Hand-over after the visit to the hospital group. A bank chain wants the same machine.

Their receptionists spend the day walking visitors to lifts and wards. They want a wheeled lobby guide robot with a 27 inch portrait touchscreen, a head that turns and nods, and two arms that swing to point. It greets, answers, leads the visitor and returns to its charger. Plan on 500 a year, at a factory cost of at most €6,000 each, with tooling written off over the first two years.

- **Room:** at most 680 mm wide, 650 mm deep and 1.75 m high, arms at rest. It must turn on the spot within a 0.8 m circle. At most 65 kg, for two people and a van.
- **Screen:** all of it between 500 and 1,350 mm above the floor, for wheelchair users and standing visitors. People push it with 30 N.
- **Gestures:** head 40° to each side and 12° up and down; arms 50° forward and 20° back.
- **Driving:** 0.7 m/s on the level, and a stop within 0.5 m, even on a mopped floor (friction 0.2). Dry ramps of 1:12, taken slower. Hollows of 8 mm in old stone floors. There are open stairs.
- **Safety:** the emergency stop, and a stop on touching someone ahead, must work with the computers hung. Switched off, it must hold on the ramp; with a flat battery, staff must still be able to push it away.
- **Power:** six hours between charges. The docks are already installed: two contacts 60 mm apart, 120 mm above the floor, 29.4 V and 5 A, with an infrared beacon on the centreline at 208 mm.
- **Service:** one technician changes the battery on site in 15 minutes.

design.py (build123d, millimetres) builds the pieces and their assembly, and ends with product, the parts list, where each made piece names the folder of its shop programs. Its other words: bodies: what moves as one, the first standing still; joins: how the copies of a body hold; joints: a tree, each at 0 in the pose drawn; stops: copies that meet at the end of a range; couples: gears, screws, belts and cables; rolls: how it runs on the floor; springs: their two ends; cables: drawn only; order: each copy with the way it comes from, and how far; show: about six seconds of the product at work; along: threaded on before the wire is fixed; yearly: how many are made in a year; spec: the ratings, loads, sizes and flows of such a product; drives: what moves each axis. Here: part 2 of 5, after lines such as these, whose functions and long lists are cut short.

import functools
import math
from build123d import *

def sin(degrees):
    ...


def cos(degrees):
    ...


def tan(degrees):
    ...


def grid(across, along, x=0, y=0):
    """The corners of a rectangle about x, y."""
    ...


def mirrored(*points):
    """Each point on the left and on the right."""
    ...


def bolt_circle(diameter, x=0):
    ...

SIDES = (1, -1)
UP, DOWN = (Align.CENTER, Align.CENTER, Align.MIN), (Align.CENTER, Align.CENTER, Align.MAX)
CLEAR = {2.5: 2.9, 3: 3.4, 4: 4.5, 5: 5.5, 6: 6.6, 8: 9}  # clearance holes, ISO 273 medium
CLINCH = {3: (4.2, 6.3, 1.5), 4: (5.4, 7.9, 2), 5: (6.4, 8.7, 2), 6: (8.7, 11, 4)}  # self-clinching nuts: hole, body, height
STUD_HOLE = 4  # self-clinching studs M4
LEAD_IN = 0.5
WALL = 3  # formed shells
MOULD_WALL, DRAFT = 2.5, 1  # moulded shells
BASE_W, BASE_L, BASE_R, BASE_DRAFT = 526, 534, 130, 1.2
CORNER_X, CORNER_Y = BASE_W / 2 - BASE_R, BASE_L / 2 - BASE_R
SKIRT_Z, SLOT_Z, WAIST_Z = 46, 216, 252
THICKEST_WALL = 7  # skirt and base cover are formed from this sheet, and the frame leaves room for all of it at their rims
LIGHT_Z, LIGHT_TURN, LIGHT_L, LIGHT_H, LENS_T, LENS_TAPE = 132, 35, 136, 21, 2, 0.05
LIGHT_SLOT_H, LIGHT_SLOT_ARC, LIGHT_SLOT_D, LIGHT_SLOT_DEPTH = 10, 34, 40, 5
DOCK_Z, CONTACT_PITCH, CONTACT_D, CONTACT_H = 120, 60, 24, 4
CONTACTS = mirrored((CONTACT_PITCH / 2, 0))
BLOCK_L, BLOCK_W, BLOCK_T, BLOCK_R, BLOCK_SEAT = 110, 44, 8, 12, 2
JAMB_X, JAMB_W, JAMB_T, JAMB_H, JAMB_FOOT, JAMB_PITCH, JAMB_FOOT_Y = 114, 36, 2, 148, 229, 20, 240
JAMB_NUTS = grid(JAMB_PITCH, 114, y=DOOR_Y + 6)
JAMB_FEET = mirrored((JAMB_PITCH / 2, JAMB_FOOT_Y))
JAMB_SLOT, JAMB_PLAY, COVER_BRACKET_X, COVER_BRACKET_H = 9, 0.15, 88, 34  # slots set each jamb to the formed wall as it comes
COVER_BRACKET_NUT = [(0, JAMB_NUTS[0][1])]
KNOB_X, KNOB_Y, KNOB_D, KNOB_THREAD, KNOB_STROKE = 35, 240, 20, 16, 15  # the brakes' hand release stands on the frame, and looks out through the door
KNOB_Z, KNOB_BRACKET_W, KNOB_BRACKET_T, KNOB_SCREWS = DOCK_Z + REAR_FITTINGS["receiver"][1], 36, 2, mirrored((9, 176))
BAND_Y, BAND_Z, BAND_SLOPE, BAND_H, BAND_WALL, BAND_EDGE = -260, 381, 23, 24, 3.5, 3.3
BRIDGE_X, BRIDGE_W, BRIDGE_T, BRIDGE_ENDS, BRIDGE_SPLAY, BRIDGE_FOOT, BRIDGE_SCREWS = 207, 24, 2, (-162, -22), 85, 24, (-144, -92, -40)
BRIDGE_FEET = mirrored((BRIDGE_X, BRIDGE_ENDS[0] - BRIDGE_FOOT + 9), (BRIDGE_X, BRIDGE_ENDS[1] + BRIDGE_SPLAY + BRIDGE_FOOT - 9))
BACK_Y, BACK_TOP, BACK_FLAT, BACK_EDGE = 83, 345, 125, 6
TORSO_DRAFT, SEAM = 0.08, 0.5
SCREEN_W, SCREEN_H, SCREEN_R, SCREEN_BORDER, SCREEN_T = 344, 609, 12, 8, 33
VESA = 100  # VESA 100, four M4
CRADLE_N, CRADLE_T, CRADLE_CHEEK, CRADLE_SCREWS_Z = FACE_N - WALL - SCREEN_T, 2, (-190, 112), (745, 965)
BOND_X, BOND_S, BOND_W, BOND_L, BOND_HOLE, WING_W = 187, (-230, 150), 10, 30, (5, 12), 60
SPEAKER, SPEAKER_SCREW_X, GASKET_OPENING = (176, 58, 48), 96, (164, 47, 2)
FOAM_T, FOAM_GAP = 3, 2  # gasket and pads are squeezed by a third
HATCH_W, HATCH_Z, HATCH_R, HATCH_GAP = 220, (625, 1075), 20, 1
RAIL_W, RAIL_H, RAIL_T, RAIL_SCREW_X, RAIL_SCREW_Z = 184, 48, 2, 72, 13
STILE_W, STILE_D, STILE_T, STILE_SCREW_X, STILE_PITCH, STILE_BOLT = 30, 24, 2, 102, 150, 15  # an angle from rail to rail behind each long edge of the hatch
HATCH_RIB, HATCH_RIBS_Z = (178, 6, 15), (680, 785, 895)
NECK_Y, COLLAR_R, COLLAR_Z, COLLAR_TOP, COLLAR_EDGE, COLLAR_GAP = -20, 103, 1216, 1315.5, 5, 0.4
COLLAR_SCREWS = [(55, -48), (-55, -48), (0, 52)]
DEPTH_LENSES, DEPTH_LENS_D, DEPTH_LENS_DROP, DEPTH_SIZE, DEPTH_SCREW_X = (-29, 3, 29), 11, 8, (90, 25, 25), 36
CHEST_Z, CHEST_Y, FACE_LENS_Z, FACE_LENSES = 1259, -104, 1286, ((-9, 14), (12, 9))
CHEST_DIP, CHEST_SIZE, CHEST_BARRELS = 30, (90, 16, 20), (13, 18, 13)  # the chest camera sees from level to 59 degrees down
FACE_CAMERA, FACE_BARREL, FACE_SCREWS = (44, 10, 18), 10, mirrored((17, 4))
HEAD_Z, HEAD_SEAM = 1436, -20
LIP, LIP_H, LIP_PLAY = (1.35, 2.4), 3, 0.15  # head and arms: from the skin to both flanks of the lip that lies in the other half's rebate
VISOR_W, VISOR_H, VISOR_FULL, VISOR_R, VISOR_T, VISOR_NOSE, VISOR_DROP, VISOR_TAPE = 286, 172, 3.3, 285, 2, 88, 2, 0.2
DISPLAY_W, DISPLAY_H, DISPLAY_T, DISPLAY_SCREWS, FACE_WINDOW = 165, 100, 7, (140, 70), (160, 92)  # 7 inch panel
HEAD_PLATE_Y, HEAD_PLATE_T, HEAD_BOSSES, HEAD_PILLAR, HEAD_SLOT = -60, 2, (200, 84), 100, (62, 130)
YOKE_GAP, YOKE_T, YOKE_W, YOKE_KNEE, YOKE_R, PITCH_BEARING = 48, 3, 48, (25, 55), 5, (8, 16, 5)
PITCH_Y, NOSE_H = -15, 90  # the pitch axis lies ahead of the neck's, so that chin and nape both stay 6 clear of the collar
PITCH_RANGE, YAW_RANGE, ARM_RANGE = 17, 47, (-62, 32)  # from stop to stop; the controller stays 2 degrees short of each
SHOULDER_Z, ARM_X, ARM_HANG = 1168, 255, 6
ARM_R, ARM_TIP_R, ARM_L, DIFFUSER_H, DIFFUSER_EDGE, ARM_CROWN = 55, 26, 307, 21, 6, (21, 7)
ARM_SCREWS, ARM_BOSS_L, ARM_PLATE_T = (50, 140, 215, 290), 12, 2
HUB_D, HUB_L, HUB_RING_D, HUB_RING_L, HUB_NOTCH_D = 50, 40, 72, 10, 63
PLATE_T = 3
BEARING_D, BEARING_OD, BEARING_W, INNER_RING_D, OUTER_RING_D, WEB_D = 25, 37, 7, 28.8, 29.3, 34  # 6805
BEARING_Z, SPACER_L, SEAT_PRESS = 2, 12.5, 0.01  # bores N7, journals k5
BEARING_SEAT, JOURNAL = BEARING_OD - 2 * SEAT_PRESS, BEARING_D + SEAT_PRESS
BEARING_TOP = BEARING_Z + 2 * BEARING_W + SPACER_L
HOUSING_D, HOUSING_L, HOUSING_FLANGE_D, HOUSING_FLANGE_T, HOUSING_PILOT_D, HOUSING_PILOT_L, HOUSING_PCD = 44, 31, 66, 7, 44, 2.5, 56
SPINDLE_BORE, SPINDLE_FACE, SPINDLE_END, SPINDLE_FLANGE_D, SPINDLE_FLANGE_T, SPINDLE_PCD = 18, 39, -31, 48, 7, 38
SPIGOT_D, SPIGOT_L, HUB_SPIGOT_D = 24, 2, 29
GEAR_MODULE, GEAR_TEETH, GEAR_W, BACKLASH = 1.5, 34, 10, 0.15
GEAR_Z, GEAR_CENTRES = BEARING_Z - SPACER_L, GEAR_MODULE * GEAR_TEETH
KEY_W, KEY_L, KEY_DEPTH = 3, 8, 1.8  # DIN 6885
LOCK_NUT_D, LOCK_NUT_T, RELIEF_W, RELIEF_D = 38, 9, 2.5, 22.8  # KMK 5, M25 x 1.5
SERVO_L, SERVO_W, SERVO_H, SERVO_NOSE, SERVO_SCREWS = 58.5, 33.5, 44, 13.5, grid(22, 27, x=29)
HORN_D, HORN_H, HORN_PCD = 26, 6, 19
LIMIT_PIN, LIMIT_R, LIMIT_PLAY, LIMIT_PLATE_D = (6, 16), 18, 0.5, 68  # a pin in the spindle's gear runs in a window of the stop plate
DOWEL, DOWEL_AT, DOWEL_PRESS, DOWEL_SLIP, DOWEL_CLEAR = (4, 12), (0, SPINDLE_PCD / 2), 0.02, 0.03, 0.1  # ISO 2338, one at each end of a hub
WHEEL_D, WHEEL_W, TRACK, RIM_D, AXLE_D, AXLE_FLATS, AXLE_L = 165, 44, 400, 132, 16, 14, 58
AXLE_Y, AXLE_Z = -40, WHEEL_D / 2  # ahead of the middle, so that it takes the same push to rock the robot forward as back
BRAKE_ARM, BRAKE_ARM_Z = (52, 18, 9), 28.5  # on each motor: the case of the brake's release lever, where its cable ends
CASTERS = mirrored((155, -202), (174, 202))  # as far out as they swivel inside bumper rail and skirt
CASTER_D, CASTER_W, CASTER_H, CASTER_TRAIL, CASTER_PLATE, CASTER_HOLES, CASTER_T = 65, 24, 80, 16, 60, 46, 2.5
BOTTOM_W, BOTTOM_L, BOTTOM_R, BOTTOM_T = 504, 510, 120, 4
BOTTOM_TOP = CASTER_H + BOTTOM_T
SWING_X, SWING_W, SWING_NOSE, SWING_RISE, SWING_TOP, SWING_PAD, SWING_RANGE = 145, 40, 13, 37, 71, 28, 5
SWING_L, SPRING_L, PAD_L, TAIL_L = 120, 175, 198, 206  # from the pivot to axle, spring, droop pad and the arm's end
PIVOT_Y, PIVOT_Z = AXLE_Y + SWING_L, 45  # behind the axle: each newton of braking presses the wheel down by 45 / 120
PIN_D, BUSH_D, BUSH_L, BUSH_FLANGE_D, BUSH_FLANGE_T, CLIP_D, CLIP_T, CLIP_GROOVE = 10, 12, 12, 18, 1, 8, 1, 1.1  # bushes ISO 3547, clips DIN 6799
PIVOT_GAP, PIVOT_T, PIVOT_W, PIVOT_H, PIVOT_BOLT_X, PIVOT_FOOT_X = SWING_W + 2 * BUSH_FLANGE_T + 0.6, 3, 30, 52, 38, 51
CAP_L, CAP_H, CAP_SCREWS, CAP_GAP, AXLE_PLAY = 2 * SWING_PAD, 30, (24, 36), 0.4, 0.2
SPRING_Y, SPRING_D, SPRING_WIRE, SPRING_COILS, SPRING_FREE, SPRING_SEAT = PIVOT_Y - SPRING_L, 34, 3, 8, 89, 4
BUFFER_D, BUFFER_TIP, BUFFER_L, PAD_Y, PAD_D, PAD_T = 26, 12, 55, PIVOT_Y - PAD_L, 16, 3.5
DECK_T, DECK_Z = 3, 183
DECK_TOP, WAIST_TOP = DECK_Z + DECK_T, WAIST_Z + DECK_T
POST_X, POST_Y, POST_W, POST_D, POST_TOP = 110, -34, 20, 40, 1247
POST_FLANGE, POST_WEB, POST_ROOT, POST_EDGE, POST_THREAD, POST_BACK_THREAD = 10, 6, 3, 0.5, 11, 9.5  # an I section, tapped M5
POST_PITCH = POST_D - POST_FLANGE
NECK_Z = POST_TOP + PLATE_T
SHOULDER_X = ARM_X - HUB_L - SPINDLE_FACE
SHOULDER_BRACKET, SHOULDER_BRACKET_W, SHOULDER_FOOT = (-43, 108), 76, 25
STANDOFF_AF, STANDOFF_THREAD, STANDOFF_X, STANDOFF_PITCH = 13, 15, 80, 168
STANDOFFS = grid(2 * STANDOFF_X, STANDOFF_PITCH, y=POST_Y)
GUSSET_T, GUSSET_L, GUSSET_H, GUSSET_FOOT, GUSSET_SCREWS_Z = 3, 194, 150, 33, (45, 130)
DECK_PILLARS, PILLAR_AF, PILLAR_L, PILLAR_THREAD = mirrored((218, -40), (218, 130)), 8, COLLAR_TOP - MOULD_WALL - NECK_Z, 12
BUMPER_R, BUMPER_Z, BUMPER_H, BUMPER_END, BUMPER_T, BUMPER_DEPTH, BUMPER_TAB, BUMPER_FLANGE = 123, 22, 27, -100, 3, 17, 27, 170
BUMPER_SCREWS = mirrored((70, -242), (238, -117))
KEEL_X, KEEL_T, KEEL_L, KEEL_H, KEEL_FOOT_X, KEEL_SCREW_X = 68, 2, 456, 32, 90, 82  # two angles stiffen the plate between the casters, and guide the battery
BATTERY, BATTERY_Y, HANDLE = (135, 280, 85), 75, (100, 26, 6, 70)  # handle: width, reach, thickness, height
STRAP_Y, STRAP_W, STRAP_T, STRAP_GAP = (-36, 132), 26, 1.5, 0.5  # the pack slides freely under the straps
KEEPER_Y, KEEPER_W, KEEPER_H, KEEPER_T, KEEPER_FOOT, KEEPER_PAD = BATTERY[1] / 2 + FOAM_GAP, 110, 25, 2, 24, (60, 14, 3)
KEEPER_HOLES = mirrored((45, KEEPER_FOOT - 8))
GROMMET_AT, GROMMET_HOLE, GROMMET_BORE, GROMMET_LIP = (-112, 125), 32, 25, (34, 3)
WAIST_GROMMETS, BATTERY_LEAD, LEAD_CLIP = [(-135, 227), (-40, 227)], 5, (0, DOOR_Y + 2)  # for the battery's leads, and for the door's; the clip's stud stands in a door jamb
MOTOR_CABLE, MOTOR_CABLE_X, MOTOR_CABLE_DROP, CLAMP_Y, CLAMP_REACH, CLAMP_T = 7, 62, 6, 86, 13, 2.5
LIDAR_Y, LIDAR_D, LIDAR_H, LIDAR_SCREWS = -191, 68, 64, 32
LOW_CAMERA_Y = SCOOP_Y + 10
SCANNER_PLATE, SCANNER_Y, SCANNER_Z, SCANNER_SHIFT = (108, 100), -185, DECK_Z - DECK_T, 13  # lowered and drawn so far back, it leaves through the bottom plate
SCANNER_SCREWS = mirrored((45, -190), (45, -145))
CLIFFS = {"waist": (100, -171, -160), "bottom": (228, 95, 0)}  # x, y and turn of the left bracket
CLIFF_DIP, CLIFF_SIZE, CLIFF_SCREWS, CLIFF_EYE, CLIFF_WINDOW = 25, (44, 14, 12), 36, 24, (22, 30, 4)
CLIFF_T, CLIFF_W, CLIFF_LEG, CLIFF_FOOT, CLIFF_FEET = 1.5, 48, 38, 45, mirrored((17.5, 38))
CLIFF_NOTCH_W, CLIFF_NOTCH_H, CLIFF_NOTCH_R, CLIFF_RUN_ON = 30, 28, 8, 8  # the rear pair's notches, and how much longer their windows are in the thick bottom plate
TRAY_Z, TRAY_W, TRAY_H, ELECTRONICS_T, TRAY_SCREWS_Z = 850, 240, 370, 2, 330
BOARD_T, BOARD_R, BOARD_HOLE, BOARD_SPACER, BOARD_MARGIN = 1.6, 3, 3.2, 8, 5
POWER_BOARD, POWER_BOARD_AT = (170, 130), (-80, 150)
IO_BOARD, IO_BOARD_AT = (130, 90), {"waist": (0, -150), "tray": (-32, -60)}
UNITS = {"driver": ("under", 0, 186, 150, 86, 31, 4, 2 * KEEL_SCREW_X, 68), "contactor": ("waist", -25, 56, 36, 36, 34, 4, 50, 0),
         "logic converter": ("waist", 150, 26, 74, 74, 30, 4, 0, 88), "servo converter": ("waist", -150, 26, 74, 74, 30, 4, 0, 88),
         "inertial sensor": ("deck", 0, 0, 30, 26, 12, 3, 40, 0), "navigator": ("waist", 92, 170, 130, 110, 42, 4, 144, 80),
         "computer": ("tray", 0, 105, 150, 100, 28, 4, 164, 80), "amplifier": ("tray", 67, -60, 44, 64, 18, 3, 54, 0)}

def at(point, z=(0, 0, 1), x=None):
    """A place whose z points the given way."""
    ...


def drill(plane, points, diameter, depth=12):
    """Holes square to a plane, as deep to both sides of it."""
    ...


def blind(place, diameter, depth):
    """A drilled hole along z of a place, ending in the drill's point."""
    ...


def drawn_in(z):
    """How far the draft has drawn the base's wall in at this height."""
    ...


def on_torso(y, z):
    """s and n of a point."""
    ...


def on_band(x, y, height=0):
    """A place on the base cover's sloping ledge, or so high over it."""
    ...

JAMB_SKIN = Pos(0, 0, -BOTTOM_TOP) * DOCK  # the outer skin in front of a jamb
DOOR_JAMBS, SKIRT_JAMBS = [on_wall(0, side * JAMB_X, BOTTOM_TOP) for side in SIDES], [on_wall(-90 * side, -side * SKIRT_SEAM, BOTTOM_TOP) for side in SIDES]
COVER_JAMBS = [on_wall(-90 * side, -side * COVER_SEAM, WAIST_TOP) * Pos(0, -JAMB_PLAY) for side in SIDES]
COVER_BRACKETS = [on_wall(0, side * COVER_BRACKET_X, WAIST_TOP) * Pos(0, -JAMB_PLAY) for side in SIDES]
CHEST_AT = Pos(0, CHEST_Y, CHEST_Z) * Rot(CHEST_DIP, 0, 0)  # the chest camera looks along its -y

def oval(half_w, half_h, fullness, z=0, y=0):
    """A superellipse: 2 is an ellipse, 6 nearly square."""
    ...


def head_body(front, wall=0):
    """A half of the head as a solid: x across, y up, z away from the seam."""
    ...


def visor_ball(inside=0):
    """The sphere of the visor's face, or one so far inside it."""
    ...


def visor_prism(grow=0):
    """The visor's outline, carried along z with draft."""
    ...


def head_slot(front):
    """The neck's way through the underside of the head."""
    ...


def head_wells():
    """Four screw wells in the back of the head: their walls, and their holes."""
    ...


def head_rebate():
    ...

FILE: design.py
def make_head_rear():  # screw wells
    walls, holes = head_wells()
    with BuildPart() as shell:
        add(head_body(False))
        add(head_body(False, MOULD_WALL), mode=Mode.SUBTRACT)
        add(head_rebate(), mode=Mode.SUBTRACT)
        add(walls)
        add(holes, mode=Mode.SUBTRACT)
        add(head_slot(False), mode=Mode.SUBTRACT)
    return shell.part


def make_visor():
    with BuildPart() as visor:
        add(visor_prism())
        add(visor_ball(), mode=Mode.INTERSECT)
        add(visor_ball(VISOR_T), mode=Mode.SUBTRACT)
    return visor.part


def arm_outline(r, tip_r, height=lambda x: 0):
    """A drop: round about the shoulder, x down the arm."""
    slant = math.degrees(math.asin((r - tip_r) / ARM_L))
    point = lambda x, y: Vector(x, y, height(x))
    top, tip = ([point(x + radius * sin(slant), side * radius * cos(slant)) for side in SIDES] for x, radius in ((0, r), (ARM_L, tip_r)))
    return Wire([Edge.make_three_point_arc(top[0], point(-r, 0), top[1]), Edge.make_line(top[1], tip[1]),
                 Edge.make_three_point_arc(tip[1], point(ARM_L + tip_r, 0), tip[0]), Edge.make_line(tip[0], top[0])])


def diffuser_body(wall=0, past=0):
    inset = wall + (DIFFUSER_H - wall) * tan(2)
    with BuildPart() as body:
        extrude(Plane.XY.offset(wall) * Face(arm_outline(ARM_R - inset, ARM_TIP_R - inset)), DIFFUSER_H - wall + past, dir=(0, 0, 1), taper=-2)
        fillet(body.edges().group_by(Axis.Z)[0], DIFFUSER_EDGE - wall)
    return body.part


def arm_rim(inset, z0, z1, lean):
    """The outline where diffuser and cover meet, so far inside the skin at z = 0, as a solid between two heights; it draws in by lean for each millimetre of z."""
    return Solid.make_loft([arm_outline(ARM_R - inset - lean * z, ARM_TIP_R - inset - lean * z, lambda x: z) for z in (z0, z1)], ruled=True)


def diffuser_rebate():
    return Pos(0, 0, DIFFUSER_H) * arm_rim(LIP[0] - LIP_PLAY, -LIP_H - 2 * LIP_PLAY, 1, -tan(2 * DRAFT))


def crown(x):
    """How high the arm's cover stands over its rim."""
    return ARM_CROWN[0] + (ARM_CROWN[1] - ARM_CROWN[0]) * x / ARM_L


ARM_BOSSES = [(x, DIFFUSER_H + round(crown(x)) - ARM_BOSS_L) for x in ARM_SCREWS]  # where the bosses of diffuser and cover meet


def diffuser_bosses():
    """Four hollow bosses, in which the cover's screws lie sunk: their walls, and all holes."""
    with BuildPart() as walls:
        for x, top in ARM_BOSSES:
            with Locations((x, 0, 1)):
                Cone(6 + top * tan(DRAFT), 6, top - 1, align=UP)
    with BuildPart() as holes, Locations(Plane.XY.offset(-1)):
        for x, top in ARM_BOSSES:
            with Locations((x, 0)):
                Cone(4 + top * tan(DRAFT), 4, top - MOULD_WALL + 1, align=UP)
                Cylinder(CLEAR[3] / 2, top + 2, align=UP)
        Cylinder(HUB_SPIGOT_D / 2 + 0.15, MOULD_WALL + 2, align=UP)
        with Locations(*bolt_circle(SPINDLE_PCD)):
            Cylinder(CLEAR[4] / 2, MOULD_WALL + 2, align=UP)
        with Locations(DOWEL_AT):
            Cylinder((DOWEL[0] + DOWEL_CLEAR) / 2, MOULD_WALL + 2, align=UP)
    return walls.part, holes.part


def make_arm_diffuser():
    walls, holes = diffuser_bosses()
    with BuildPart() as diffuser:
        add(diffuser_body())
        add(diffuser_body(MOULD_WALL, 1), mode=Mode.SUBTRACT)
        add(diffuser_rebate(), mode=Mode.SUBTRACT)
        add(walls)
        add(holes, mode=Mode.SUBTRACT)
    return diffuser.part


@functools.cache
def arm_cover_body(wall=0):
    wires = []
    for turn in (0, 14, 28, 42, 55, 67, 78):
        share, flank = sin(turn) / sin(78), cos(turn) * (1 - turn / 1800)
        inset = wall * (1 + (turn > 0) * 0.2) * cos(turn)
        wires.append(arm_outline(ARM_R * flank - inset, ARM_TIP_R * flank - inset, lambda x: share * (crown(x) - wall) - (turn == 0) * wall / 5))
    return Solid.make_loft(wires)


def arm_cover_bosses():
    with BuildPart() as bosses:
        for x, top in ARM_BOSSES:
            high = crown(x) + DIFFUSER_H - top
            with Locations((x, 0, top - DIFFUSER_H)):
                Cone(3, 3 + high * tan(0.6), high - 1.3, align=UP)
                Cone(1.2, 1.1, high - MOULD_WALL - 0.5, align=UP, mode=Mode.SUBTRACT)
    return bosses.part


def make_arm_cover():
    with BuildPart() as cover:
        add(arm_cover_body())
        add(arm_cover_body(MOULD_WALL), mode=Mode.SUBTRACT)
        add(arm_rim(LIP[0], -LIP_H, 0, -tan(2 * DRAFT)) - arm_rim(LIP[1], -LIP_H - 1, 1, tan(DRAFT / 2)))
        add(arm_cover_bosses())
    return cover.part


def corner_wall(out):
    """The skirt's corner as a solid cone, so far outside its skin; about a light's middle, z out of it, y up."""
    r = BASE_R - drawn_in(LIGHT_Z)
    return Solid.make_cone(r + out + 50 * tan(BASE_DRAFT), r + out - 50 * tan(BASE_DRAFT), 100, Plane((0, -50, -r), (0, 0, -1), (0, 1, 0)))


def lens_prism():
    return Solid.make_loft([oval(LIGHT_L / 2 - z * tan(2), LIGHT_H / 2 - z * tan(2), 3, z) for z in (-30, 10)], ruled=True)


def lens_key():
    """A rim behind the lens that lies in the skirt's slot."""
    with BuildPart() as key:
        with BuildSketch(Plane.XY.offset(-14)):
            SlotOverall(76, LIGHT_SLOT_H - 1.4)
        extrude(amount=15, taper=-DRAFT)
        with BuildSketch(Plane.XY.offset(-14)):
            SlotOverall(76 - 1.4, LIGHT_SLOT_H - 2.8)
        extrude(amount=15, taper=DRAFT, mode=Mode.SUBTRACT)
        add(corner_wall(LENS_T / 2), mode=Mode.INTERSECT)
        add(corner_wall(-1), mode=Mode.SUBTRACT)
    return key.part


def make_light_lens():
    with BuildPart() as lens:
        add(lens_prism())
        add(corner_wall(LENS_T), mode=Mode.INTERSECT)
        add(corner_wall(LENS_TAPE), mode=Mode.SUBTRACT)
        add(lens_key())
    return lens.part


# ---------------------------------------------------------------- plates and bent sheet


def bent(thickness, *corners):
    """The section of a bent sheet about its middle line; the inside radius is one thickness."""
    with BuildSketch() as section:
        with BuildLine():
            FilletPolyline(*corners, radius=1.5 * thickness)
        trace(line_width=thickness)
    return section.sketch.clean()


def hat(thickness, inside, height, half_over_feet):
    """A top hat that stands on y = 0, so wide and so high inside."""
    x, low, high = (inside + thickness) / 2, thickness / 2, height + thickness / 2
    return bent(thickness, (-half_over_feet, low), (-x, low), (-x, high), (x, high), (x, low), (half_over_feet, low))


def holes(points, diameter):
    """Holes in the sketch at hand."""
    with Locations(*points):
        Circle(diameter / 2, mode=Mode.SUBTRACT)


def window(points, width, height, radius):
    with Locations(*points):
        RectangleRounded(width, height, radius, mode=Mode.SUBTRACT)


def unit_screws(name):
    _, x, y, _, _, _, _, along, across = UNITS[name]
    return list(dict.fromkeys(grid(along, across, x, y)))


def unit_holes(where, clinched=()):
    """Tapped holes, or for the screw sizes named the holes of clinch nuts."""
    for name, (deck, *_, screw, _, _) in UNITS.items():
        if deck == where:
            holes(unit_screws(name), CLINCH[screw][0] if screw in clinched else screw)


def board_screws(size, x=0, y=0):
    return [(x + i * (size[0] / 2 - BOARD_MARGIN), y + j * (size[1] / 2 - BOARD_MARGIN)) for i in (-1, 0, 1) for j in SIDES]


def feet(jambs):
    """x and y of the screws in these jambs' feet."""
    return [tuple((jamb * Pos(*foot)).position)[:2] for jamb in jambs for foot in JAMB_FEET]


FOOT_SCREWS, FOOT_STUDS = feet(DOOR_JAMBS + SKIRT_JAMBS), feet(COVER_JAMBS + COVER_BRACKETS)
KNOB_NUTS = [(KNOB_X + x, y) for x, y in KNOB_SCREWS]
CASTER_SCREWS = [point for x, y in CASTERS for point in grid(CASTER_HOLES, CASTER_HOLES, x, y)]
PIVOT_BOLTS = mirrored((SWING_X - PIVOT_BOLT_X, PIVOT_Y), (SWING_X + PIVOT_BOLT_X, PIVOT_Y))
STRAP_SCREWS = mirrored(*((KEEL_SCREW_X, y) for y in STRAP_Y))
KEEL_SCREWS = [(x, -y) for x, y in unit_screws("driver")]  # at the rear the driver's screws hold the keels
KEEL_NUTS = [(x, y) for x, y in KEEL_SCREWS + unit_screws("driver") if x > 0]
KEEPERS = [Pos(0, BATTERY_Y) * Rot(0, 0, turn) * Pos(0, KEEPER_Y) for turn in (180, 0)]
CLAMP_SCREWS = mirrored((MOTOR_CABLE_X + CLAMP_REACH, CLAMP_Y))
CLIFF_PLACES = {deck: [Pos(side * x, y) * Rot(0, 0, side * turn) for side in SIDES] for deck, (x, y, turn) in CLIFFS.items()}
CLIFF_SEAT = Pos(0, 0, CLIFF_T / 2) * Rot(90 - CLIFF_DIP, 0, 0) * Pos(0, CLIFF_EYE, -CLIFF_T / 2)  # on its bracket; the sensor looks along -z
POST_PORTS = grid(2 * POST_X, POST_PITCH, y=POST_Y)
POST_ROWS = (POST_Y - POST_PITCH / 2, POST_Y + POST_PITCH / 2)
# The posts' tapped holes: y and z of those across, z of those in the back
GUSSET_TAPS = [(y, WAIST_TOP + z) for y in POST_ROWS for z in GUSSET_SCREWS_Z]
CRADLE_TAPS = [(POST_ROWS[0], z) for z in CRADLE_SCREWS_Z]
SHOULDER_TAPS = [(y, SHOULDER_Z - x) for y in POST_ROWS for x in (SHOULDER_BRACKET[0] - SHOULDER_FOOT + 9, SHOULDER_BRACKET[1] + SHOULDER_FOOT - 9)]
TRAY_TAPS = [TRAY_Z + side * TRAY_SCREWS_Z / 2 for side in SIDES]
POST_BACK = POST_Y + POST_D / 2
TRAY = at((0, POST_BACK + ELECTRONICS_T, TRAY_Z), (0, 1, 0), (-1, 0, 0))


def cliff_holes(deck, run_on=0):
    """Tapped holes for the cliff sensors' brackets, and the windows that they look through."""
    width, length, radius = CLIFF_WINDOW
    with Locations(*CLIFF_PLACES[deck]):
        holes(CLIFF_FEET, 3)
        window([(0, CLIFF_EYE / sin(CLIFF_DIP) + 4 + run_on / 2)], width, length + run_on, radius)


def make_bottom_plate():
    with BuildPart() as plate:
        with BuildSketch() as plan:
            RectangleRounded(BOTTOM_W, BOTTOM_L, BOTTOM_R)
            window(mirrored((TRACK / 2 - 2, AXLE_Y)), WHEEL_W + 14, WHEEL_D + 18, 10)
            window(mirrored((SWING_X + 5, AXLE_Y + 26)), SWING_W + 20, 156, 5)
            window(mirrored((KEEL_FOOT_X + 22, AXLE_Y)), 44, 44, 10)
            window([(0, SCANNER_Y + SCANNER_SHIFT - 2)], SCANNER_PLATE[0] + 12, SCANNER_PLATE[1] + 12, 8)
            holes([GROMMET_AT], GROMMET_HOLE)
            holes(CASTER_SCREWS, CLINCH[6][0])
            holes(STANDOFFS, CLEAR[6])
            holes(PIVOT_BOLTS, CLEAR[8])
            holes(STRAP_SCREWS, CLEAR[5])
            holes(KEEL_SCREWS + unit_screws("driver"), CLEAR[4])
            holes(BUMPER_SCREWS + FOOT_SCREWS + CLAMP_SCREWS, 4)
            with Locations(*KEEPERS):
                holes(KEEPER_HOLES, 4)
            cliff_holes("bottom", CLIFF_RUN_ON)
        extrude(amount=BOTTOM_T)
    return plate.part


def make_keel():  # it has its holes both ways round, and so serves either side
    x = KEEL_X + KEEL_T / 2
    with BuildPart() as keel:
        extrude(Plane.XZ * bent(KEEL_T, (x, KEEL_H), (x, KEEL_T / 2), (KEEL_FOOT_X, KEEL_T / 2)), KEEL_L / 2, both=True)
        fillet(keel.edges().filter_by(Axis.X).group_by(Axis.Z)[-1], 10)
        drill(Plane.XY, KEEL_NUTS, CLINCH[4][0], 4)
        for points, size in ((STANDOFFS, 6), (STRAP_SCREWS, 5)):
            drill(Plane.XY, [(a, b) if a > 0 else (-a, -b) for a, b in points], CLEAR[size], 4)
    return keel.part


def make_cliff_bracket():
    with BuildPart() as bracket:
        extrude(Plane.YZ * bent(CLIFF_T, (CLIFF_LEG * sin(CLIFF_DIP), CLIFF_T / 2 + CLIFF_LEG * cos(CLIFF_DIP)), (0, CLIFF_T / 2), (CLIFF_FOOT, CLIFF_T / 2)), CLIFF_W / 2, both=True)
        with BuildSketch(), Locations((0, CLIFF_FOOT)):
            RectangleRounded(*CLIFF_WINDOW)
        extrude(amount=CLIFF_T, mode=Mode.SUBTRACT)
        drill(Plane.XY, CLIFF_FEET, CLEAR[3], 3)
        drill(CLIFF_SEAT, mirrored((CLIFF_SCREWS / 2, 0)), CLEAR[3], 3)
        drill(CLIFF_SEAT, [(0, 0)], 18, 3)
    return bracket.part


def make_scanner_deck():
    fork, prong = LIDAR_D / 2 + 2, SCANNER_PLATE[0] / 2
    with BuildPart() as deck:
        with BuildSketch() as plan:
            half = [(fork, -140), (fork, -200), (prong, -200), (prong, -165), (120, -150), (230, -70), (230, 150), (190, 190)]
            Polygon(*half, *((-x, y) for x, y in half[::-1]), align=None)
            fillet(plan.vertices(), 6)
            window([(0, -75)], 110, 50, 12)
            window(mirrored((108, -72)), 24, 32, 10)
            window(mirrored((TRACK / 2 - BRAKE_ARM_Z, AXLE_Y)), 18, 28, 8)
            holes([GROMMET_AT], GROMMET_HOLE)
            holes(STANDOFFS + mirrored((SWING_X, SPRING_Y)), CLEAR[6])
            holes(DECK_PILLARS, CLEAR[4])
            holes(SCANNER_SCREWS + KNOB_NUTS, CLINCH[4][0])
            unit_holes("deck")
        extrude(amount=DECK_T)
    return deck.part


def make_scanner_plate():  # carries the lidar and the low depth camera
    with BuildPart() as plate:
        with BuildSketch():
            with Locations((0, SCANNER_Y)):
                RectangleRounded(*SCANNER_PLATE, 6)
            holes(SCANNER_SCREWS, CLEAR[4])
            holes(grid(LIDAR_SCREWS, LIDAR_SCREWS, y=LIDAR_Y), CLEAR[3])
            holes(mirrored((DEPTH_SCREW_X, LOW_CAMERA_Y + DEPTH_SIZE[1] / 2)), CLEAR[3])
        extrude(amount=DECK_T)
    return plate.part


def make_waist_deck():
    inset = drawn_in(WAIST_Z) + THICKEST_WALL + SEAM
    with BuildPart() as deck:
        with BuildSketch():
            RectangleRounded(BASE_W - 2 * inset, BASE_L - 2 * inset, BASE_R - inset)
            window([(0, -32)], 110, 116, 15)
            window(mirrored((158, -70)), 60, 60, 15)
            holes(WAIST_GROMMETS, GROMMET_HOLE)
            cliff_holes("waist")
            holes(STANDOFFS, CLEAR[6])
            holes(POST_PORTS, CLEAR[5])
            holes(DECK_PILLARS, CLEAR[4])
            holes(BRIDGE_FEET + FOOT_STUDS, STUD_HOLE)
            holes(board_screws(IO_BOARD, *IO_BOARD_AT["waist"]) + board_screws(POWER_BOARD, *POWER_BOARD_AT), 3)
            unit_holes("waist", clinched=[4])
        extrude(amount=DECK_T)
    return deck.part


def make_pivot_bracket():  # hangs under the bottom plate
    with BuildPart() as bracket:
        extrude(Plane.XZ * hat(PIVOT_T, PIVOT_GAP, PIVOT_H, PIVOT_FOOT_X), PIVOT_W / 2, both=True)
        drill(Plane.XY, mirrored((PIVOT_BOLT_X, 0)), CLEAR[8], 5)
        drill(Plane.YZ, [(0, CASTER_H - PIVOT_Z)], PIN_D, PIVOT_GAP)
    return bracket.part


def make_bumper_rail():
    x, y, high = CORNER_X + BUMPER_R - BUMPER_T / 2, CORNER_Y + BUMPER_R - BUMPER_T / 2, CASTER_H - BUMPER_Z
    with BuildPart() as rail:
        with BuildSketch():
            with BuildLine():
                FilletPolyline((-x, BUMPER_END), (-x, -y), (x, -y), (x, BUMPER_END), radius=BUMPER_R - BUMPER_T / 2)
            trace(line_width=BUMPER_T)
        extrude(amount=BUMPER_H)
        tab = bent(BUMPER_T, (0, BUMPER_H / 2), (0, high - BUMPER_T / 2), (BUMPER_TAB, high - BUMPER_T / 2))
        extrude(Plane((0, -y, 0), (0, 1, 0), (1, 0, 0)) * tab, BUMPER_FLANGE / 2, both=True)
        for side in SIDES:
            extrude(Plane((side * x, BUMPER_SCREWS[1][1], 0), (-side, 0, 0), (0, side, 0)) * tab, 12, both=True)
        drill(Plane.XY.offset(high), BUMPER_SCREWS, CLEAR[4], 4)
    return rail.part


def make_battery_keeper():  # one at each end of the pack
    with BuildPart() as keeper:
        extrude(Plane.YZ * bent(KEEPER_T, (KEEPER_T / 2, KEEPER_H), (KEEPER_T / 2, KEEPER_T / 2), (KEEPER_FOOT, KEEPER_T / 2)), KEEPER_W / 2, both=True)
        drill(Plane.XY, KEEPER_HOLES, CLEAR[4], 4)
    return keeper.part


def wall_angle(height, nuts):
    """An angle that leans with the base's wall."""
    y = lambda z: BASE_L / 2 - drawn_in(BOTTOM_TOP + z) - (WALL + JAMB_T / 2) / cos(BASE_DRAFT)
    with BuildPart() as angle:
        extrude(Plane.YZ * bent(JAMB_T, (JAMB_FOOT, JAMB_T / 2), (y(JAMB_T / 2), JAMB_T / 2), (y(height), height)), JAMB_W / 2, both=True)
        with BuildSketch(), Locations(*JAMB_FEET):
            SlotOverall(JAMB_SLOT, CLEAR[4], rotation=90)
        extrude(amount=JAMB_T, mode=Mode.SUBTRACT)
        drill(JAMB_SKIN, nuts, CLINCH[4][0], 8)
    return angle.part


def make_door_jamb():  # beside the door, and behind the seams of skirt and base cover
    with BuildPart() as jamb:
        add(wall_angle(JAMB_H, JAMB_NUTS))
        drill(JAMB_SKIN, [LEAD_CLIP], STUD_HOLE, 8)
    return jamb.part


def make_cover_bracket():  # holds the base cover's back wall
    return wall_angle(COVER_BRACKET_H, COVER_BRACKET_NUT)


def make_knob_bracket():
    t, y, high = KNOB_BRACKET_T, KNOB_Y - KNOB_BRACKET_T / 2, KNOB_Z - DECK_TOP
    with BuildPart() as bracket:
        extrude(Plane.YZ * bent(t, (KNOB_SCREWS[0][1] - 14, t / 2), (y, t / 2), (y, high + KNOB_THREAD)), KNOB_BRACKET_W / 2, both=True)
        drill(Plane.XY, KNOB_SCREWS, CLEAR[4], 4)
        drill(Plane.XZ.offset(-y), [(0, high)], KNOB_THREAD + 0.25, 4)
    return bracket.part


def make_battery_strap():
    with BuildPart() as strap:
        extrude(Plane.XZ * hat(STRAP_T, 2 * (KEEL_X + KEEL_T + 1), BATTERY[2] + STRAP_GAP - KEEL_T, KEEL_FOOT_X), STRAP_W / 2, both=True)
        drill(Plane.XY, mirrored((KEEL_SCREW_X, 0)), CLINCH[5][0], 4)
    return strap.part


def make_keeper_pad():  # foam
    with BuildPart() as pad:
        with BuildSketch():
            RectangleRounded(*KEEPER_PAD)
        extrude(amount=FOAM_T)
    return pad.part


GASKET = (*SPEAKER[:2], 4)


def make_speaker_gasket():  # foam
    with BuildPart() as gasket:
        with BuildSketch():
            RectangleRounded(*GASKET)
            window([(0, 0)], *GASKET_OPENING)
        extrude(amount=FOAM_T)
    return gasket.part

def make_gusset():
    with BuildPart() as gusset:
        extrude(Plane.XZ * bent(GUSSET_T, (-GUSSET_FOOT, GUSSET_T / 2), (-GUSSET_T / 2, GUSSET_T / 2), (-GUSSET_T / 2, GUSSET_H)), GUSSET_L / 2, both=True)
        with BuildSketch(Plane.YZ) as side:
            Polygon((-GUSSET_L / 2, 0), (GUSSET_L / 2, 0), (GUSSET_L / 2, 16), (POST_D / 2, GUSSET_H), (-POST_D / 2, GUSSET_H), (-GUSSET_L / 2, 16), align=None)
            fillet(side.vertices().group_by(Axis.Y)[-1], 6)
        extrude(amount=GUSSET_FOOT, both=True, mode=Mode.INTERSECT)
        drill(Plane.YZ, mirrored(*((POST_PITCH / 2, z) for z in GUSSET_SCREWS_Z)), CLEAR[5])
        drill(Plane.XY, [(STANDOFF_X - POST_X + POST_W / 2, side * STANDOFF_PITCH / 2) for side in SIDES], CLEAR[6], 4)
    return gusset.part


def make_cover_bridge():  # carries the waist band
    (front, back), heel = BRIDGE_ENDS, BRIDGE_ENDS[1] + BRIDGE_SPLAY
    top = lambda y: BAND_Z - WAIST_TOP + (y - BAND_Y) * tan(BAND_SLOPE) - BRIDGE_T / 2 / cos(BAND_SLOPE)
    with BuildPart() as bridge:
        extrude(Plane.YZ * bent(BRIDGE_T, (front - BRIDGE_FOOT, BRIDGE_T / 2), (front, BRIDGE_T / 2), (front, top(front)), (back, top(back)), (heel, BRIDGE_T / 2), (heel + BRIDGE_FOOT, BRIDGE_T / 2)), BRIDGE_W / 2, both=True)
        drill(Plane.XY, [(0, y) for _, y in BRIDGE_FEET[:2]], CLEAR[4], 4)
        for y in BRIDGE_SCREWS:
            drill(Pos(0, 0, -WAIST_TOP) * on_band(0, y), [(0, 0)], CLINCH[4][0], 8)
    return bridge.part


def make_screen_cradle():
    x, n, (low, high) = POST_X + (POST_W + CRADLE_T) / 2, CRADLE_N - CRADLE_T / 2, CRADLE_CHEEK
    with BuildPart() as cradle:
        extrude(Plane.XZ.offset(-high) * bent(CRADLE_T, (-x, -100), (-x, n), (x, n), (x, -100)), high - low)
        with BuildSketch(Plane.YZ) as cheek:
            Polygon((low, CRADLE_N), (low, n - 16), on_torso(POST_Y - 1, CRADLE_SCREWS_Z[0] - 20), on_torso(POST_Y - 1, CRADLE_SCREWS_Z[1] + 16), (high, n - 16), (high, CRADLE_N), align=None)
            fillet(cheek.vertices().sort_by(Axis.Y)[:2], 6)
            holes([(-110, 0), (-30, 6), (48, 12)], 56)
            holes([on_torso(y, z) for y, z in CRADLE_TAPS], CLEAR[5])
        extrude(amount=x + 5, both=True, mode=Mode.INTERSECT)
        with BuildSketch(Plane.XY.offset(CRADLE_N)):
            with Locations((0, sum(BOND_S) / 2)):
                Rectangle(2 * x - 8, BOND_S[1] - BOND_S[0])
            with Locations(*((0, s) for s in BOND_S)):
                RectangleRounded(2 * BOND_X + 16, WING_W, 6)
        extrude(amount=-CRADLE_T)
        with BuildSketch(Plane.XY.offset(CRADLE_N)):
            with Locations((0, -145)):
                RectangleRounded(170, 130, 15)
            with Locations((0, 100)):
                RectangleRounded(170, 50, 15)
        extrude(amount=-CRADLE_T, mode=Mode.SUBTRACT)
        drill(Plane.XY.offset(CRADLE_N), grid(VESA, VESA) + mirrored(*((BOND_X, s) for s in BOND_S)), CLEAR[4], 4)
    return cradle.part


def make_electronics_tray():
    y, z = (TRAY_H - ELECTRONICS_T) / 2 + 10, -ELECTRONICS_T / 2
    with BuildPart() as tray:
        extrude(Plane.YZ * bent(ELECTRONICS_T, (-y, -18), (-y, z), (y, z), (y, -18)), POST_X - POST_W, both=True)
        with BuildSketch():
            RectangleRounded(TRAY_W, TRAY_H, 6)
            holes(grid(2 * POST_X, TRAY_SCREWS_Z), CLEAR[5])
        extrude(amount=-ELECTRONICS_T)
        with BuildSketch():
            Rectangle(TRAY_W, TRAY_H + 40)
            holes(board_screws(IO_BOARD, *IO_BOARD_AT["tray"]), CLINCH[3][0])
            unit_holes("tray", clinched=[3, 4])
        extrude(amount=-30, mode=Mode.INTERSECT)
    return tray.part


def make_rear_rail():
    deep = BACK_Y - WALL - POST_BACK
    with BuildPart() as rail:
        extrude(Plane.XZ * hat(RAIL_T, RAIL_W - 2 * RAIL_T, deep - RAIL_T, POST_X + POST_W / 2), RAIL_H / 2, both=True)
        drill(Plane.XY, mirrored((POST_X, 0)), CLEAR[5], 4)
        drill(Plane.XY.offset(deep), grid(2 * RAIL_SCREW_X, 2 * RAIL_SCREW_Z), CLINCH[4][0], 4)
        drill(Plane.YZ, [(0, deep - STILE_BOLT)], CLINCH[4][0], RAIL_W)
    return rail.part


def make_hatch_stile():  # x across, y along it, z = 0 against the hatch; hatch and rear shell both bear on it
    x, length = RAIL_W / 2 + STILE_T / 2, HATCH_Z[1] - HATCH_Z[0]
    with BuildPart() as stile:
        extrude(Plane.XZ * bent(STILE_T, (x, -STILE_D), (x, -STILE_T / 2), (RAIL_W / 2 + STILE_W, -STILE_T / 2)), (length + RAIL_H) / 2, both=True)
        drill(Plane.XY, [(STILE_SCREW_X, side * STILE_PITCH / 2) for side in SIDES], CLINCH[4][0], 4)
        drill(Plane.YZ.offset(x), mirrored((length / 2, -STILE_BOLT)), CLEAR[4], 2)
    return stile.part


def module_holes():
    """Seat and screw holes of a joint module, with its servo toward +x."""
    drill(Plane.XY, [(0, 0)], HOUSING_PILOT_D + 0.3, 4)
    drill(Plane.XY, bolt_circle(HOUSING_PCD), CLEAR[4], 4)
    drill(Plane.XY, [(GEAR_CENTRES, 0)], HORN_D + 3, 4)
    drill(Plane.XY, [(GEAR_CENTRES + x, y) for x, y in SERVO_SCREWS], CLEAR[2.5], 4)


def make_shoulder_bracket():
    top, bottom = SHOULDER_BRACKET
    deep, middle = SHOULDER_X - POST_X - POST_W / 2, (top + bottom) / 2
    with BuildPart() as bracket:
        extrude(Plane.XZ * Pos(middle, -deep) * hat(PLATE_T, bottom - top - 2 * PLATE_T, deep - PLATE_T, (bottom - top) / 2 + SHOULDER_FOOT), SHOULDER_BRACKET_W / 2, both=True)
        module_holes()
        drill(Plane.XY.offset(-deep), [(SHOULDER_Z - z, y - POST_Y) for y, z in SHOULDER_TAPS], CLEAR[5], 4)
    return bracket.part


def stop_plate(low, high):
    """Lies under a module's housing screws; the ends of its window stop the spindle at these two angles."""
    play = math.degrees(LIMIT_PLAY / LIMIT_R)
    with BuildPart() as plate:
        with BuildSketch():
            Circle(LIMIT_PLATE_D / 2)
            holes([(0, 0)], 2 * LIMIT_R - 2)
            holes(bolt_circle(HOUSING_PCD), CLEAR[4])
            SlotArc(CenterArc((0, 0), LIMIT_R, 180 + low + play, high - low - 2 * play, mode=Mode.PRIVATE), LIMIT_PIN[0] + 2 * LIMIT_PLAY, mode=Mode.SUBTRACT)
        extrude(amount=PLATE_T / 2, both=True)
    return plate.part


def make_neck_stop():
    return stop_plate(-YAW_RANGE, YAW_RANGE)


def make_shoulder_stop():  # turned over for the right shoulder
    return stop_plate(*(angle - ARM_HANG for angle in ARM_RANGE))


CAMERA_FOOT_Y, CAMERA_FOOT_X, CAMERA_T = -45, 16, 1.5


def make_neck_plate():
    x, y = POST_X + POST_W / 2 + 2, POST_Y - NECK_Y
    with BuildPart() as plate:
        with BuildSketch() as plan:
            half = [(62, -58), (84, y - 34), (x, y - 22), (x, y + 34), (84, y + 36), (20, 62)]
            Polygon(*half, *((-a, b) for a, b in half[::-1]), align=None)
            fillet(plan.vertices(), 6)
            holes([(a, b - NECK_Y) for a, b in POST_PORTS], CLEAR[5])
            holes(COLLAR_SCREWS, CLEAR[4])
            holes(mirrored((CAMERA_FOOT_X, CAMERA_FOOT_Y)), 3)
            window([(-62, -6)], 34, 40, 10)
        extrude(amount=-PLATE_T)
        module_holes()
    return plate.part


def behind_chest(z):
    """y of the middle of the camera bracket's leaning face, at this height."""
    return CHEST_Y + (CHEST_SIZE[1] + CAMERA_T / 2) / cos(CHEST_DIP) - (z - CHEST_Z) * tan(CHEST_DIP)


CAMERA_KNEE = FACE_LENS_Z - 7
CHEST_BACK = CHEST_AT * at((0, CHEST_SIZE[1], 0), (0, 1, 0), (-1, 0, 0))
FACE_CAMERA_AT = at((0, behind_chest(CAMERA_KNEE) - CAMERA_T / 2, FACE_LENS_Z), (0, 1, 0), (-1, 0, 0))


def make_camera_bracket():  # leans forward for the chest camera, and stands upright again for the face camera
    low, into = NECK_Z + CAMERA_T / 2, Pos(0, -NECK_Y, -NECK_Z)
    corners = [(CAMERA_FOOT_Y + NECK_Y + 7, low), (behind_chest(low), low), (behind_chest(CAMERA_KNEE), CAMERA_KNEE), (behind_chest(CAMERA_KNEE), FACE_LENS_Z + 11)]
    with BuildPart() as bracket:
        extrude(Plane.YZ * bent(CAMERA_T, *((y - NECK_Y, z - NECK_Z) for y, z in corners)), DEPTH_SCREW_X + 7, both=True)
        drill(Plane.XY, mirrored((CAMERA_FOOT_X, CAMERA_FOOT_Y)), CLEAR[3], 3)
        drill(into * CHEST_BACK, mirrored((DEPTH_SCREW_X, 0)), CLEAR[3], 3)
        drill(into * CHEST_BACK, [(0, 0)], 15, 3)
        drill(into * FACE_CAMERA_AT, FACE_SCREWS, CLEAR[3], 3)
    return bracket.part


YOKE_H = HEAD_Z - NECK_Z - SPINDLE_FACE - HUB_L  # from the lower side of the servo cheek's foot; the bearing cheek's lies under it
EAR_X, EAR_R = (-48, YOKE_GAP / 2 + HORN_H), 15


def cheek(side, height):
    """One half of the head's yoke: an angle that stands on the neck hub, and steps forward to the pitch axis."""
    x, y, (low, high) = side * (YOKE_GAP + YOKE_T) / 2, YOKE_W / 2, YOKE_KNEE
    with BuildPart() as angle:
        extrude(Plane.XZ * bent(YOKE_T, (side * (YOKE_T - YOKE_GAP / 2), YOKE_T / 2), (x, YOKE_T / 2), (x, low)), y, both=True)
        with BuildSketch(Plane.YZ.offset(x)) as upright:
            Polygon((-y, low), (y, low), (PITCH_Y + y, high), (PITCH_Y + y, height), (PITCH_Y - y, height), (PITCH_Y - y, high), align=None)
            fillet(upright.vertices().group_by(Axis.Y)[-1], YOKE_R)
        extrude(amount=YOKE_T / 2, both=True)
        drill(Plane.XY, [(0, 0)], HUB_SPIGOT_D + 0.3, 5)
        drill(Plane.XY, bolt_circle(SPINDLE_PCD), CLEAR[4], 5)
        drill(Plane.XY, [DOWEL_AT], DOWEL[0] + DOWEL_CLEAR, 5)
    return angle.part


def make_servo_cheek():
    with BuildPart() as part:
        add(cheek(1, YOKE_H))
        drill(Plane.YZ.offset(YOKE_GAP / 2), [(PITCH_Y, YOKE_H)], HORN_D + 3, YOKE_T)
        drill(Plane.YZ.offset(YOKE_GAP / 2), [(PITCH_Y + y, YOKE_H - down) for down, y in SERVO_SCREWS], CLEAR[2.5], YOKE_T)
    return part.part


def make_bearing_cheek():  # the corners of its nose stop the head bracket at both ends of the nod
    axis, plate = YOKE_H + YOKE_T, PITCH_Y - HEAD_PLATE_Y - HEAD_PLATE_T
    nose = (plate - YOKE_R - (NOSE_H / 2 - YOKE_R) * sin(PITCH_RANGE)) / cos(PITCH_RANGE) + YOKE_R
    with BuildPart() as part:
        add(cheek(-1, axis + NOSE_H / 2))
        with BuildSketch(Plane.YZ.offset(-YOKE_GAP / 2)), Locations((PITCH_Y - nose / 2, axis)):
            RectangleRounded(nose, NOSE_H, YOKE_R)
        extrude(amount=-YOKE_T)
        drill(Plane.YZ.offset(-YOKE_GAP / 2), [(PITCH_Y, axis)], PITCH_BEARING[1] - SEAT_PRESS, YOKE_T)
    return part.part


def make_head_bracket():  # x across, y up, z forward of the pitch axis
    t, z, ear = HEAD_PLATE_T, PITCH_Y - HEAD_PLATE_Y - HEAD_PLATE_T / 2, EAR_R
    left, right = EAR_X[1] + t / 2, EAR_X[0] - t / 2
    with BuildPart() as bracket:
        extrude(Plane.XZ * bent(t, (right, -ear), (right, z), (left, z), (left, -ear)), ear, both=True)
        fillet(bracket.edges().filter_by(Axis.X).group_by(Axis.Z)[0], ear - 1)
        with BuildSketch(Plane.XY.offset(z + t / 2)) as plan:
            RectangleRounded(HEAD_BOSSES[0] + 20, HEAD_BOSSES[1] + 20, 10)
            window([(EAR_X[0] - 42, 0), (EAR_X[1] + 42, 0)], 94, 2 * ear + 10, 2)
        extrude(amount=-t)
        drill(Plane.XY.offset(z), grid(*HEAD_BOSSES), CLEAR[4], 4)
        drill(Plane.XY.offset(z), grid(*DISPLAY_SCREWS), CLEAR[3], 4)
        drill(Plane.YZ.offset(left), bolt_circle(HORN_PCD), CLEAR[2.5], 4)
        drill(Plane.YZ.offset(right), [(0, 0)], CLEAR[4], 4)
    return bracket.part


def make_arm_plate():  # spreads the hub screws' grip over the diffuser's floor
    with BuildPart() as plate:
        with BuildSketch():
            Circle(HUB_RING_D / 2)
            holes([(0, 0)], SPIGOT_D)
            holes(bolt_circle(SPINDLE_PCD), CLEAR[4])
            holes([DOWEL_AT], DOWEL[0] + DOWEL_CLEAR)
        extrude(amount=ARM_PLATE_T)
    return plate.part


# ---------------------------------------------------------------- sawn, milled and turned pieces


def post_section():
    with BuildSketch() as section:
        RectangleRounded(POST_W, POST_D, POST_EDGE)
        window(mirrored(((POST_W + POST_WEB) / 2, 0)), POST_W, POST_D - 2 * POST_FLANGE, POST_ROOT)
        fillet(section.vertices().filter_by(lambda corner: abs(corner.X) > POST_W / 2 - 0.1 and abs(corner.Y) < POST_PITCH / 2), POST_EDGE)
    return section.sketch


POST_L = POST_TOP - WAIST_TOP
POST_CROSS_TAPS = [(y - POST_Y, z - WAIST_TOP) for y, z in GUSSET_TAPS + CRADLE_TAPS + SHOULDER_TAPS]
# Blind ones: where, which way, how deep
POST_BLIND_TAPS = [*(((0, y - POST_Y, z), (0, 0, way), POST_THREAD) for z, way in ((0, 1), (POST_L, -1)) for y in POST_ROWS),
                   *(((0, POST_D / 2, z - WAIST_TOP), (0, -1, 0), POST_BACK_THREAD) for z in sorted([*TRAY_TAPS, *HATCH_Z]))]


def make_post():  # its holes set the height of every bracket
    with BuildPart() as post:
        extrude(post_section(), POST_L)
        drill(Plane.YZ, POST_CROSS_TAPS, 5)
        for point, way, depth in POST_BLIND_TAPS:
            drill(at(point, way), [(0, 0)], 5, depth)
            blind(at(point, way), TAP_DRILL[5], depth + 3 * PITCH[5])
    return post.part


def make_hatch_rib():  # glued on edge behind the hatch, from stile to stile
    with BuildPart() as rib:
        Box(*HATCH_RIB, align=DOWN)
    return rib.part


def make_bond_block():
    with BuildPart() as block:
        Box(BOND_W, BOND_L, SCREEN_T, align=UP)
        blind(Location(), *BOND_HOLE)
    return block.part


SWING_UNDER = AXLE_Z + AXLE_FLATS / 2 - PIVOT_Z
TAIL_UNDER = (BOTTOM_TOP + PAD_T - PIVOT_Z) * cos(SWING_RANGE) + (PAD_L + PAD_D / 2 - 1.3) * sin(SWING_RANGE)


def on_leg(side, z=None):
    """A point on the upper (1) or lower edge of the swing arm's rising leg: at a height, or where it leaves the nose."""
    z = side * SWING_NOSE * cos(SWING_RISE) if z is None else z
    return (z * cos(SWING_RISE) - side * SWING_NOSE) / sin(SWING_RISE), z


SWING_PROFILE = [on_leg(-1), on_leg(-1, SWING_UNDER), (SWING_L + SWING_PAD, SWING_UNDER), (SWING_L + SWING_PAD + 22, TAIL_UNDER), (TAIL_L, TAIL_UNDER), (TAIL_L, SWING_TOP),
                 on_leg(1, SWING_TOP), on_leg(1)]
SWING_ROOT_R = 10


def swing_outline():
    with BuildSketch() as outline:
        with BuildLine():
            Polyline(*SWING_PROFILE)
            ThreePointArc(SWING_PROFILE[-1], (-SWING_NOSE, 0), SWING_PROFILE[0])
        make_face()
        fillet([outline.vertices().sort_by_distance(SWING_PROFILE[k])[0] for k in (1, 3, 6)], SWING_ROOT_R)
    return outline.sketch


def make_swing_arm():  # about its pivot, y toward the axle
    with BuildPart() as arm:
        extrude(Plane.YZ * swing_outline(), SWING_W / 2, both=True)
        drill(Plane.YZ, [(0, 0)], BUSH_D, SWING_W)
        drill(Plane.XY.offset(SWING_TOP), grid(*CAP_SCREWS, y=SWING_L), 6, 30)
        drill(Plane.XY.offset(SWING_TOP), [(0, SPRING_L)], SPRING_D + 2, SPRING_SEAT)
    return arm.part


def make_axle_cap():
    with BuildPart() as cap:
        Box(SWING_W, CAP_L, CAP_H, align=DOWN)
        Box(SWING_W, AXLE_D + AXLE_PLAY, AXLE_FLATS - CAP_GAP, align=DOWN, mode=Mode.SUBTRACT)
        drill(Plane.XY, grid(*CAP_SCREWS), CLEAR[6], CAP_H)
    return cap.part


def make_contact_block():
    with BuildPart() as block:
        with BuildSketch():
            RectangleRounded(BLOCK_L, BLOCK_W, BLOCK_R)
        extrude(amount=BLOCK_T)
        drill(Plane.XY, CONTACTS, CLEAR[6], BLOCK_T)
        drill(Plane.XY.offset(BLOCK_T), CONTACTS, CONTACT_D + 0.4, BLOCK_SEAT)
    return block.part


def revolved(*points):
    """Turns the outline of (diameter, z) points about z, in the part at hand."""
    with BuildSketch(Plane.XZ) as half:
        Polygon(*((d / 2, z) for d, z in points), align=None)
    revolve(half.sketch, Axis.Z)


C = LEAD_IN
HOUSING_OUTSIDE = [(HOUSING_PILOT_D - 2 * C, -HOUSING_PILOT_L), (HOUSING_PILOT_D, C - HOUSING_PILOT_L), (HOUSING_PILOT_D, 0), (HOUSING_FLANGE_D - 2 * C, 0), (HOUSING_FLANGE_D, C),
                   (HOUSING_FLANGE_D, HOUSING_FLANGE_T - C), (HOUSING_FLANGE_D - 2 * C, HOUSING_FLANGE_T), (HOUSING_D, HOUSING_FLANGE_T), (HOUSING_D, HOUSING_L - C), (HOUSING_D - 2 * C, HOUSING_L)]
HOUSING_INSIDE = [(BEARING_OD + 2 * C, -HOUSING_PILOT_L), (BEARING_SEAT, C - HOUSING_PILOT_L), (BEARING_SEAT, BEARING_Z + BEARING_W), (WEB_D, BEARING_Z + BEARING_W),
                  (WEB_D, BEARING_TOP - BEARING_W), (BEARING_SEAT, BEARING_TOP - BEARING_W), (BEARING_SEAT, HOUSING_L - C), (BEARING_OD + 2 * C, HOUSING_L)]


def make_joint_housing():
    with BuildPart() as housing:
        revolved(*HOUSING_OUTSIDE, *HOUSING_INSIDE[::-1])
        drill(Plane.XY, bolt_circle(HOUSING_PCD), 4)
    return housing.part


THREAD_END = GEAR_Z - GEAR_W + 0.5
SPINDLE_OUTSIDE = [(BEARING_D - 2, SPINDLE_END), (BEARING_D, SPINDLE_END + 1), (BEARING_D, BEARING_Z - 1), (JOURNAL, BEARING_Z), (JOURNAL, BEARING_TOP), (INNER_RING_D - 0.3, BEARING_TOP), (INNER_RING_D - 0.3, SPINDLE_FACE - SPINDLE_FLANGE_T),
                   (SPINDLE_FLANGE_D - 2 * C, SPINDLE_FACE - SPINDLE_FLANGE_T), (SPINDLE_FLANGE_D, SPINDLE_FACE - SPINDLE_FLANGE_T + C), (SPINDLE_FLANGE_D, SPINDLE_FACE - C), (SPINDLE_FLANGE_D - 2 * C, SPINDLE_FACE),
                   (SPIGOT_D - 0.06, SPINDLE_FACE), (SPIGOT_D - 0.06, SPINDLE_FACE + SPIGOT_L - C), (SPIGOT_D - 0.06 - 2 * C, SPINDLE_FACE + SPIGOT_L)]
SPINDLE_INSIDE = [(SPINDLE_BORE + 2 * C, SPINDLE_END), (SPINDLE_BORE, SPINDLE_END + C), (SPINDLE_BORE, SPINDLE_FACE + SPIGOT_L - C), (SPINDLE_BORE + 2 * C, SPINDLE_FACE + SPIGOT_L)]
KEY_Z = GEAR_Z - KEY_L / 2 - 0.5


def make_spindle():
    with BuildPart() as spindle:
        revolved(*SPINDLE_OUTSIDE, *SPINDLE_INSIDE[::-1])
        with BuildSketch(Plane.XY.offset(THREAD_END)):
            Circle(BEARING_D / 2 + 1)
            Circle(RELIEF_D / 2, mode=Mode.SUBTRACT)
        extrude(amount=-RELIEF_W, mode=Mode.SUBTRACT)
        with BuildSketch(Plane.YZ.offset(BEARING_D / 2 - KEY_DEPTH)), Locations((0, KEY_Z)):
            SlotOverall(KEY_L, KEY_W, rotation=90)
        extrude(amount=KEY_W, mode=Mode.SUBTRACT)
        drill(Plane.XY.offset(SPINDLE_FACE), bolt_circle(SPINDLE_PCD), 4, SPINDLE_FLANGE_T + 1)
        drill(Plane.XY.offset(SPINDLE_FACE), [DOWEL_AT], DOWEL[0] + DOWEL_SLIP, SPINDLE_FLANGE_T + 1)
    return spindle.part


def ring_outside(diameter, length, edge=0.3):
    return [(diameter - 2 * edge, 0), (diameter, edge), (diameter, length - edge), (diameter - 2 * edge, length)]


INNER_SPACER = (BEARING_D + 0.2, INNER_RING_D)


def make_inner_spacer():
    with BuildPart() as spacer:
        revolved(*ring_outside(INNER_SPACER[1], SPACER_L), (INNER_SPACER[0], SPACER_L), (INNER_SPACER[0], 0))
    return spacer.part


def hub_outline(length, spigot, ring=False):
    """A hub's outside and inside; the shoulder's has a ring that covers the gap in the shell."""
    d, under, end = HUB_RING_D if ring else HUB_D, length - HUB_RING_L, length + spigot
    step = [(HUB_D, under), (d - 2, under), (d, under + 1)] if ring else []
    return ([(HUB_D - 2 * C, 0), (HUB_D, C), *step, (d, length - 1), (d - 2, length), (HUB_SPIGOT_D, length), (HUB_SPIGOT_D, end - C), (HUB_SPIGOT_D - 2 * C, end)],
            [(SPIGOT_D + 2 * C, 0), (SPIGOT_D, C), (SPIGOT_D, end - C), (SPIGOT_D + 2 * C, end)])


SHOULDER_HUB, NECK_HUB = hub_outline(HUB_L, SPIGOT_L, ring=True), hub_outline(HUB_L - YOKE_T, SPIGOT_L + YOKE_T)


def hub(outside, inside):
    with BuildPart() as part:
        revolved(*outside, *inside[::-1])
        drill(Plane.XY, bolt_circle(SPINDLE_PCD), CLEAR[4], HUB_L + 5)
        for z, way in ((0, 1), (outside[-3][1], -1)):
            blind(at((*DOWEL_AT, z), (0, 0, way)), DOWEL[0] - DOWEL_PRESS, DOWEL[1] / 2 + 1)
    return part.part


def make_shoulder_hub():
    return hub(*SHOULDER_HUB)


def make_neck_hub():
    return hub(*NECK_HUB)


def gear_outline():
    """Involute teeth, 20 degrees, with a tooth on +x."""
    pitch = GEAR_MODULE * GEAR_TEETH / 2
    base, tip, root = pitch * cos(20), pitch + GEAR_MODULE, pitch - 1.25 * GEAR_MODULE
    involute = lambda r: math.degrees(math.sqrt((r / base) ** 2 - 1) - math.acos(base / r))
    half = lambda r: 90 / GEAR_TEETH - math.degrees(BACKLASH / 2 / pitch) + involute(pitch) - involute(r)
    flank = [(root, half(base) + 1.1), (root + 0.2, half(base) + 0.35), *((r, half(r)) for r in (pitch - 1.1, pitch - 0.5, pitch, pitch + 0.7, tip))]
    point = lambda r, turn: (r * cos(turn), r * sin(turn))
    with BuildSketch() as outline:
        with BuildLine():
            for k in range(GEAR_TEETH):
                turn, pitch_angle = k * 360 / GEAR_TEETH, 360 / GEAR_TEETH
                for side in SIDES:
                    Spline(*(point(r, turn + side * a) for r, a in flank))
                ThreePointArc(point(tip, turn - half(tip)), point(tip, turn), point(tip, turn + half(tip)))
                ThreePointArc(point(root, turn + flank[0][1]), point(root, turn + pitch_angle / 2), point(root, turn + pitch_angle - flank[0][1]))
        make_face()
    return outline.sketch


GEAR_BORE, KEYWAY_W, KEYWAY_TOP = BEARING_D + 0.1, KEY_W + 0.04, BEARING_D / 2 + KEY_W - KEY_DEPTH + 0.2
SERVO_GEAR_HUB, SERVO_GEAR_BORE, SERVO_GEAR_HOLE = -HORN_H - GEAR_Z, 8, 2.7  # ISO 273 fine: the screws centre the gear


def make_spindle_gear():
    with BuildPart() as gear:
        extrude(gear_outline(), -GEAR_W)
        Cylinder(GEAR_BORE / 2, GEAR_W, align=DOWN, mode=Mode.SUBTRACT)
        Box(KEYWAY_TOP, KEYWAY_W, GEAR_W, align=(Align.MIN, Align.CENTER, Align.MAX), mode=Mode.SUBTRACT)
        drill(Plane.XY, [(-LIMIT_R, 0)], LIMIT_PIN[0] - DOWEL_PRESS)
    return gear.part


def make_servo_gear():
    with BuildPart() as gear:
        extrude(gear_outline(), -GEAR_W)
        Cylinder(HORN_D / 2, SERVO_GEAR_HUB, align=UP)
        drill(Plane.XY, [(0, 0)], SERVO_GEAR_BORE, 2 * GEAR_W)
        drill(Plane.XY, bolt_circle(HORN_PCD), SERVO_GEAR_HOLE, 2 * GEAR_W)
    return gear.part
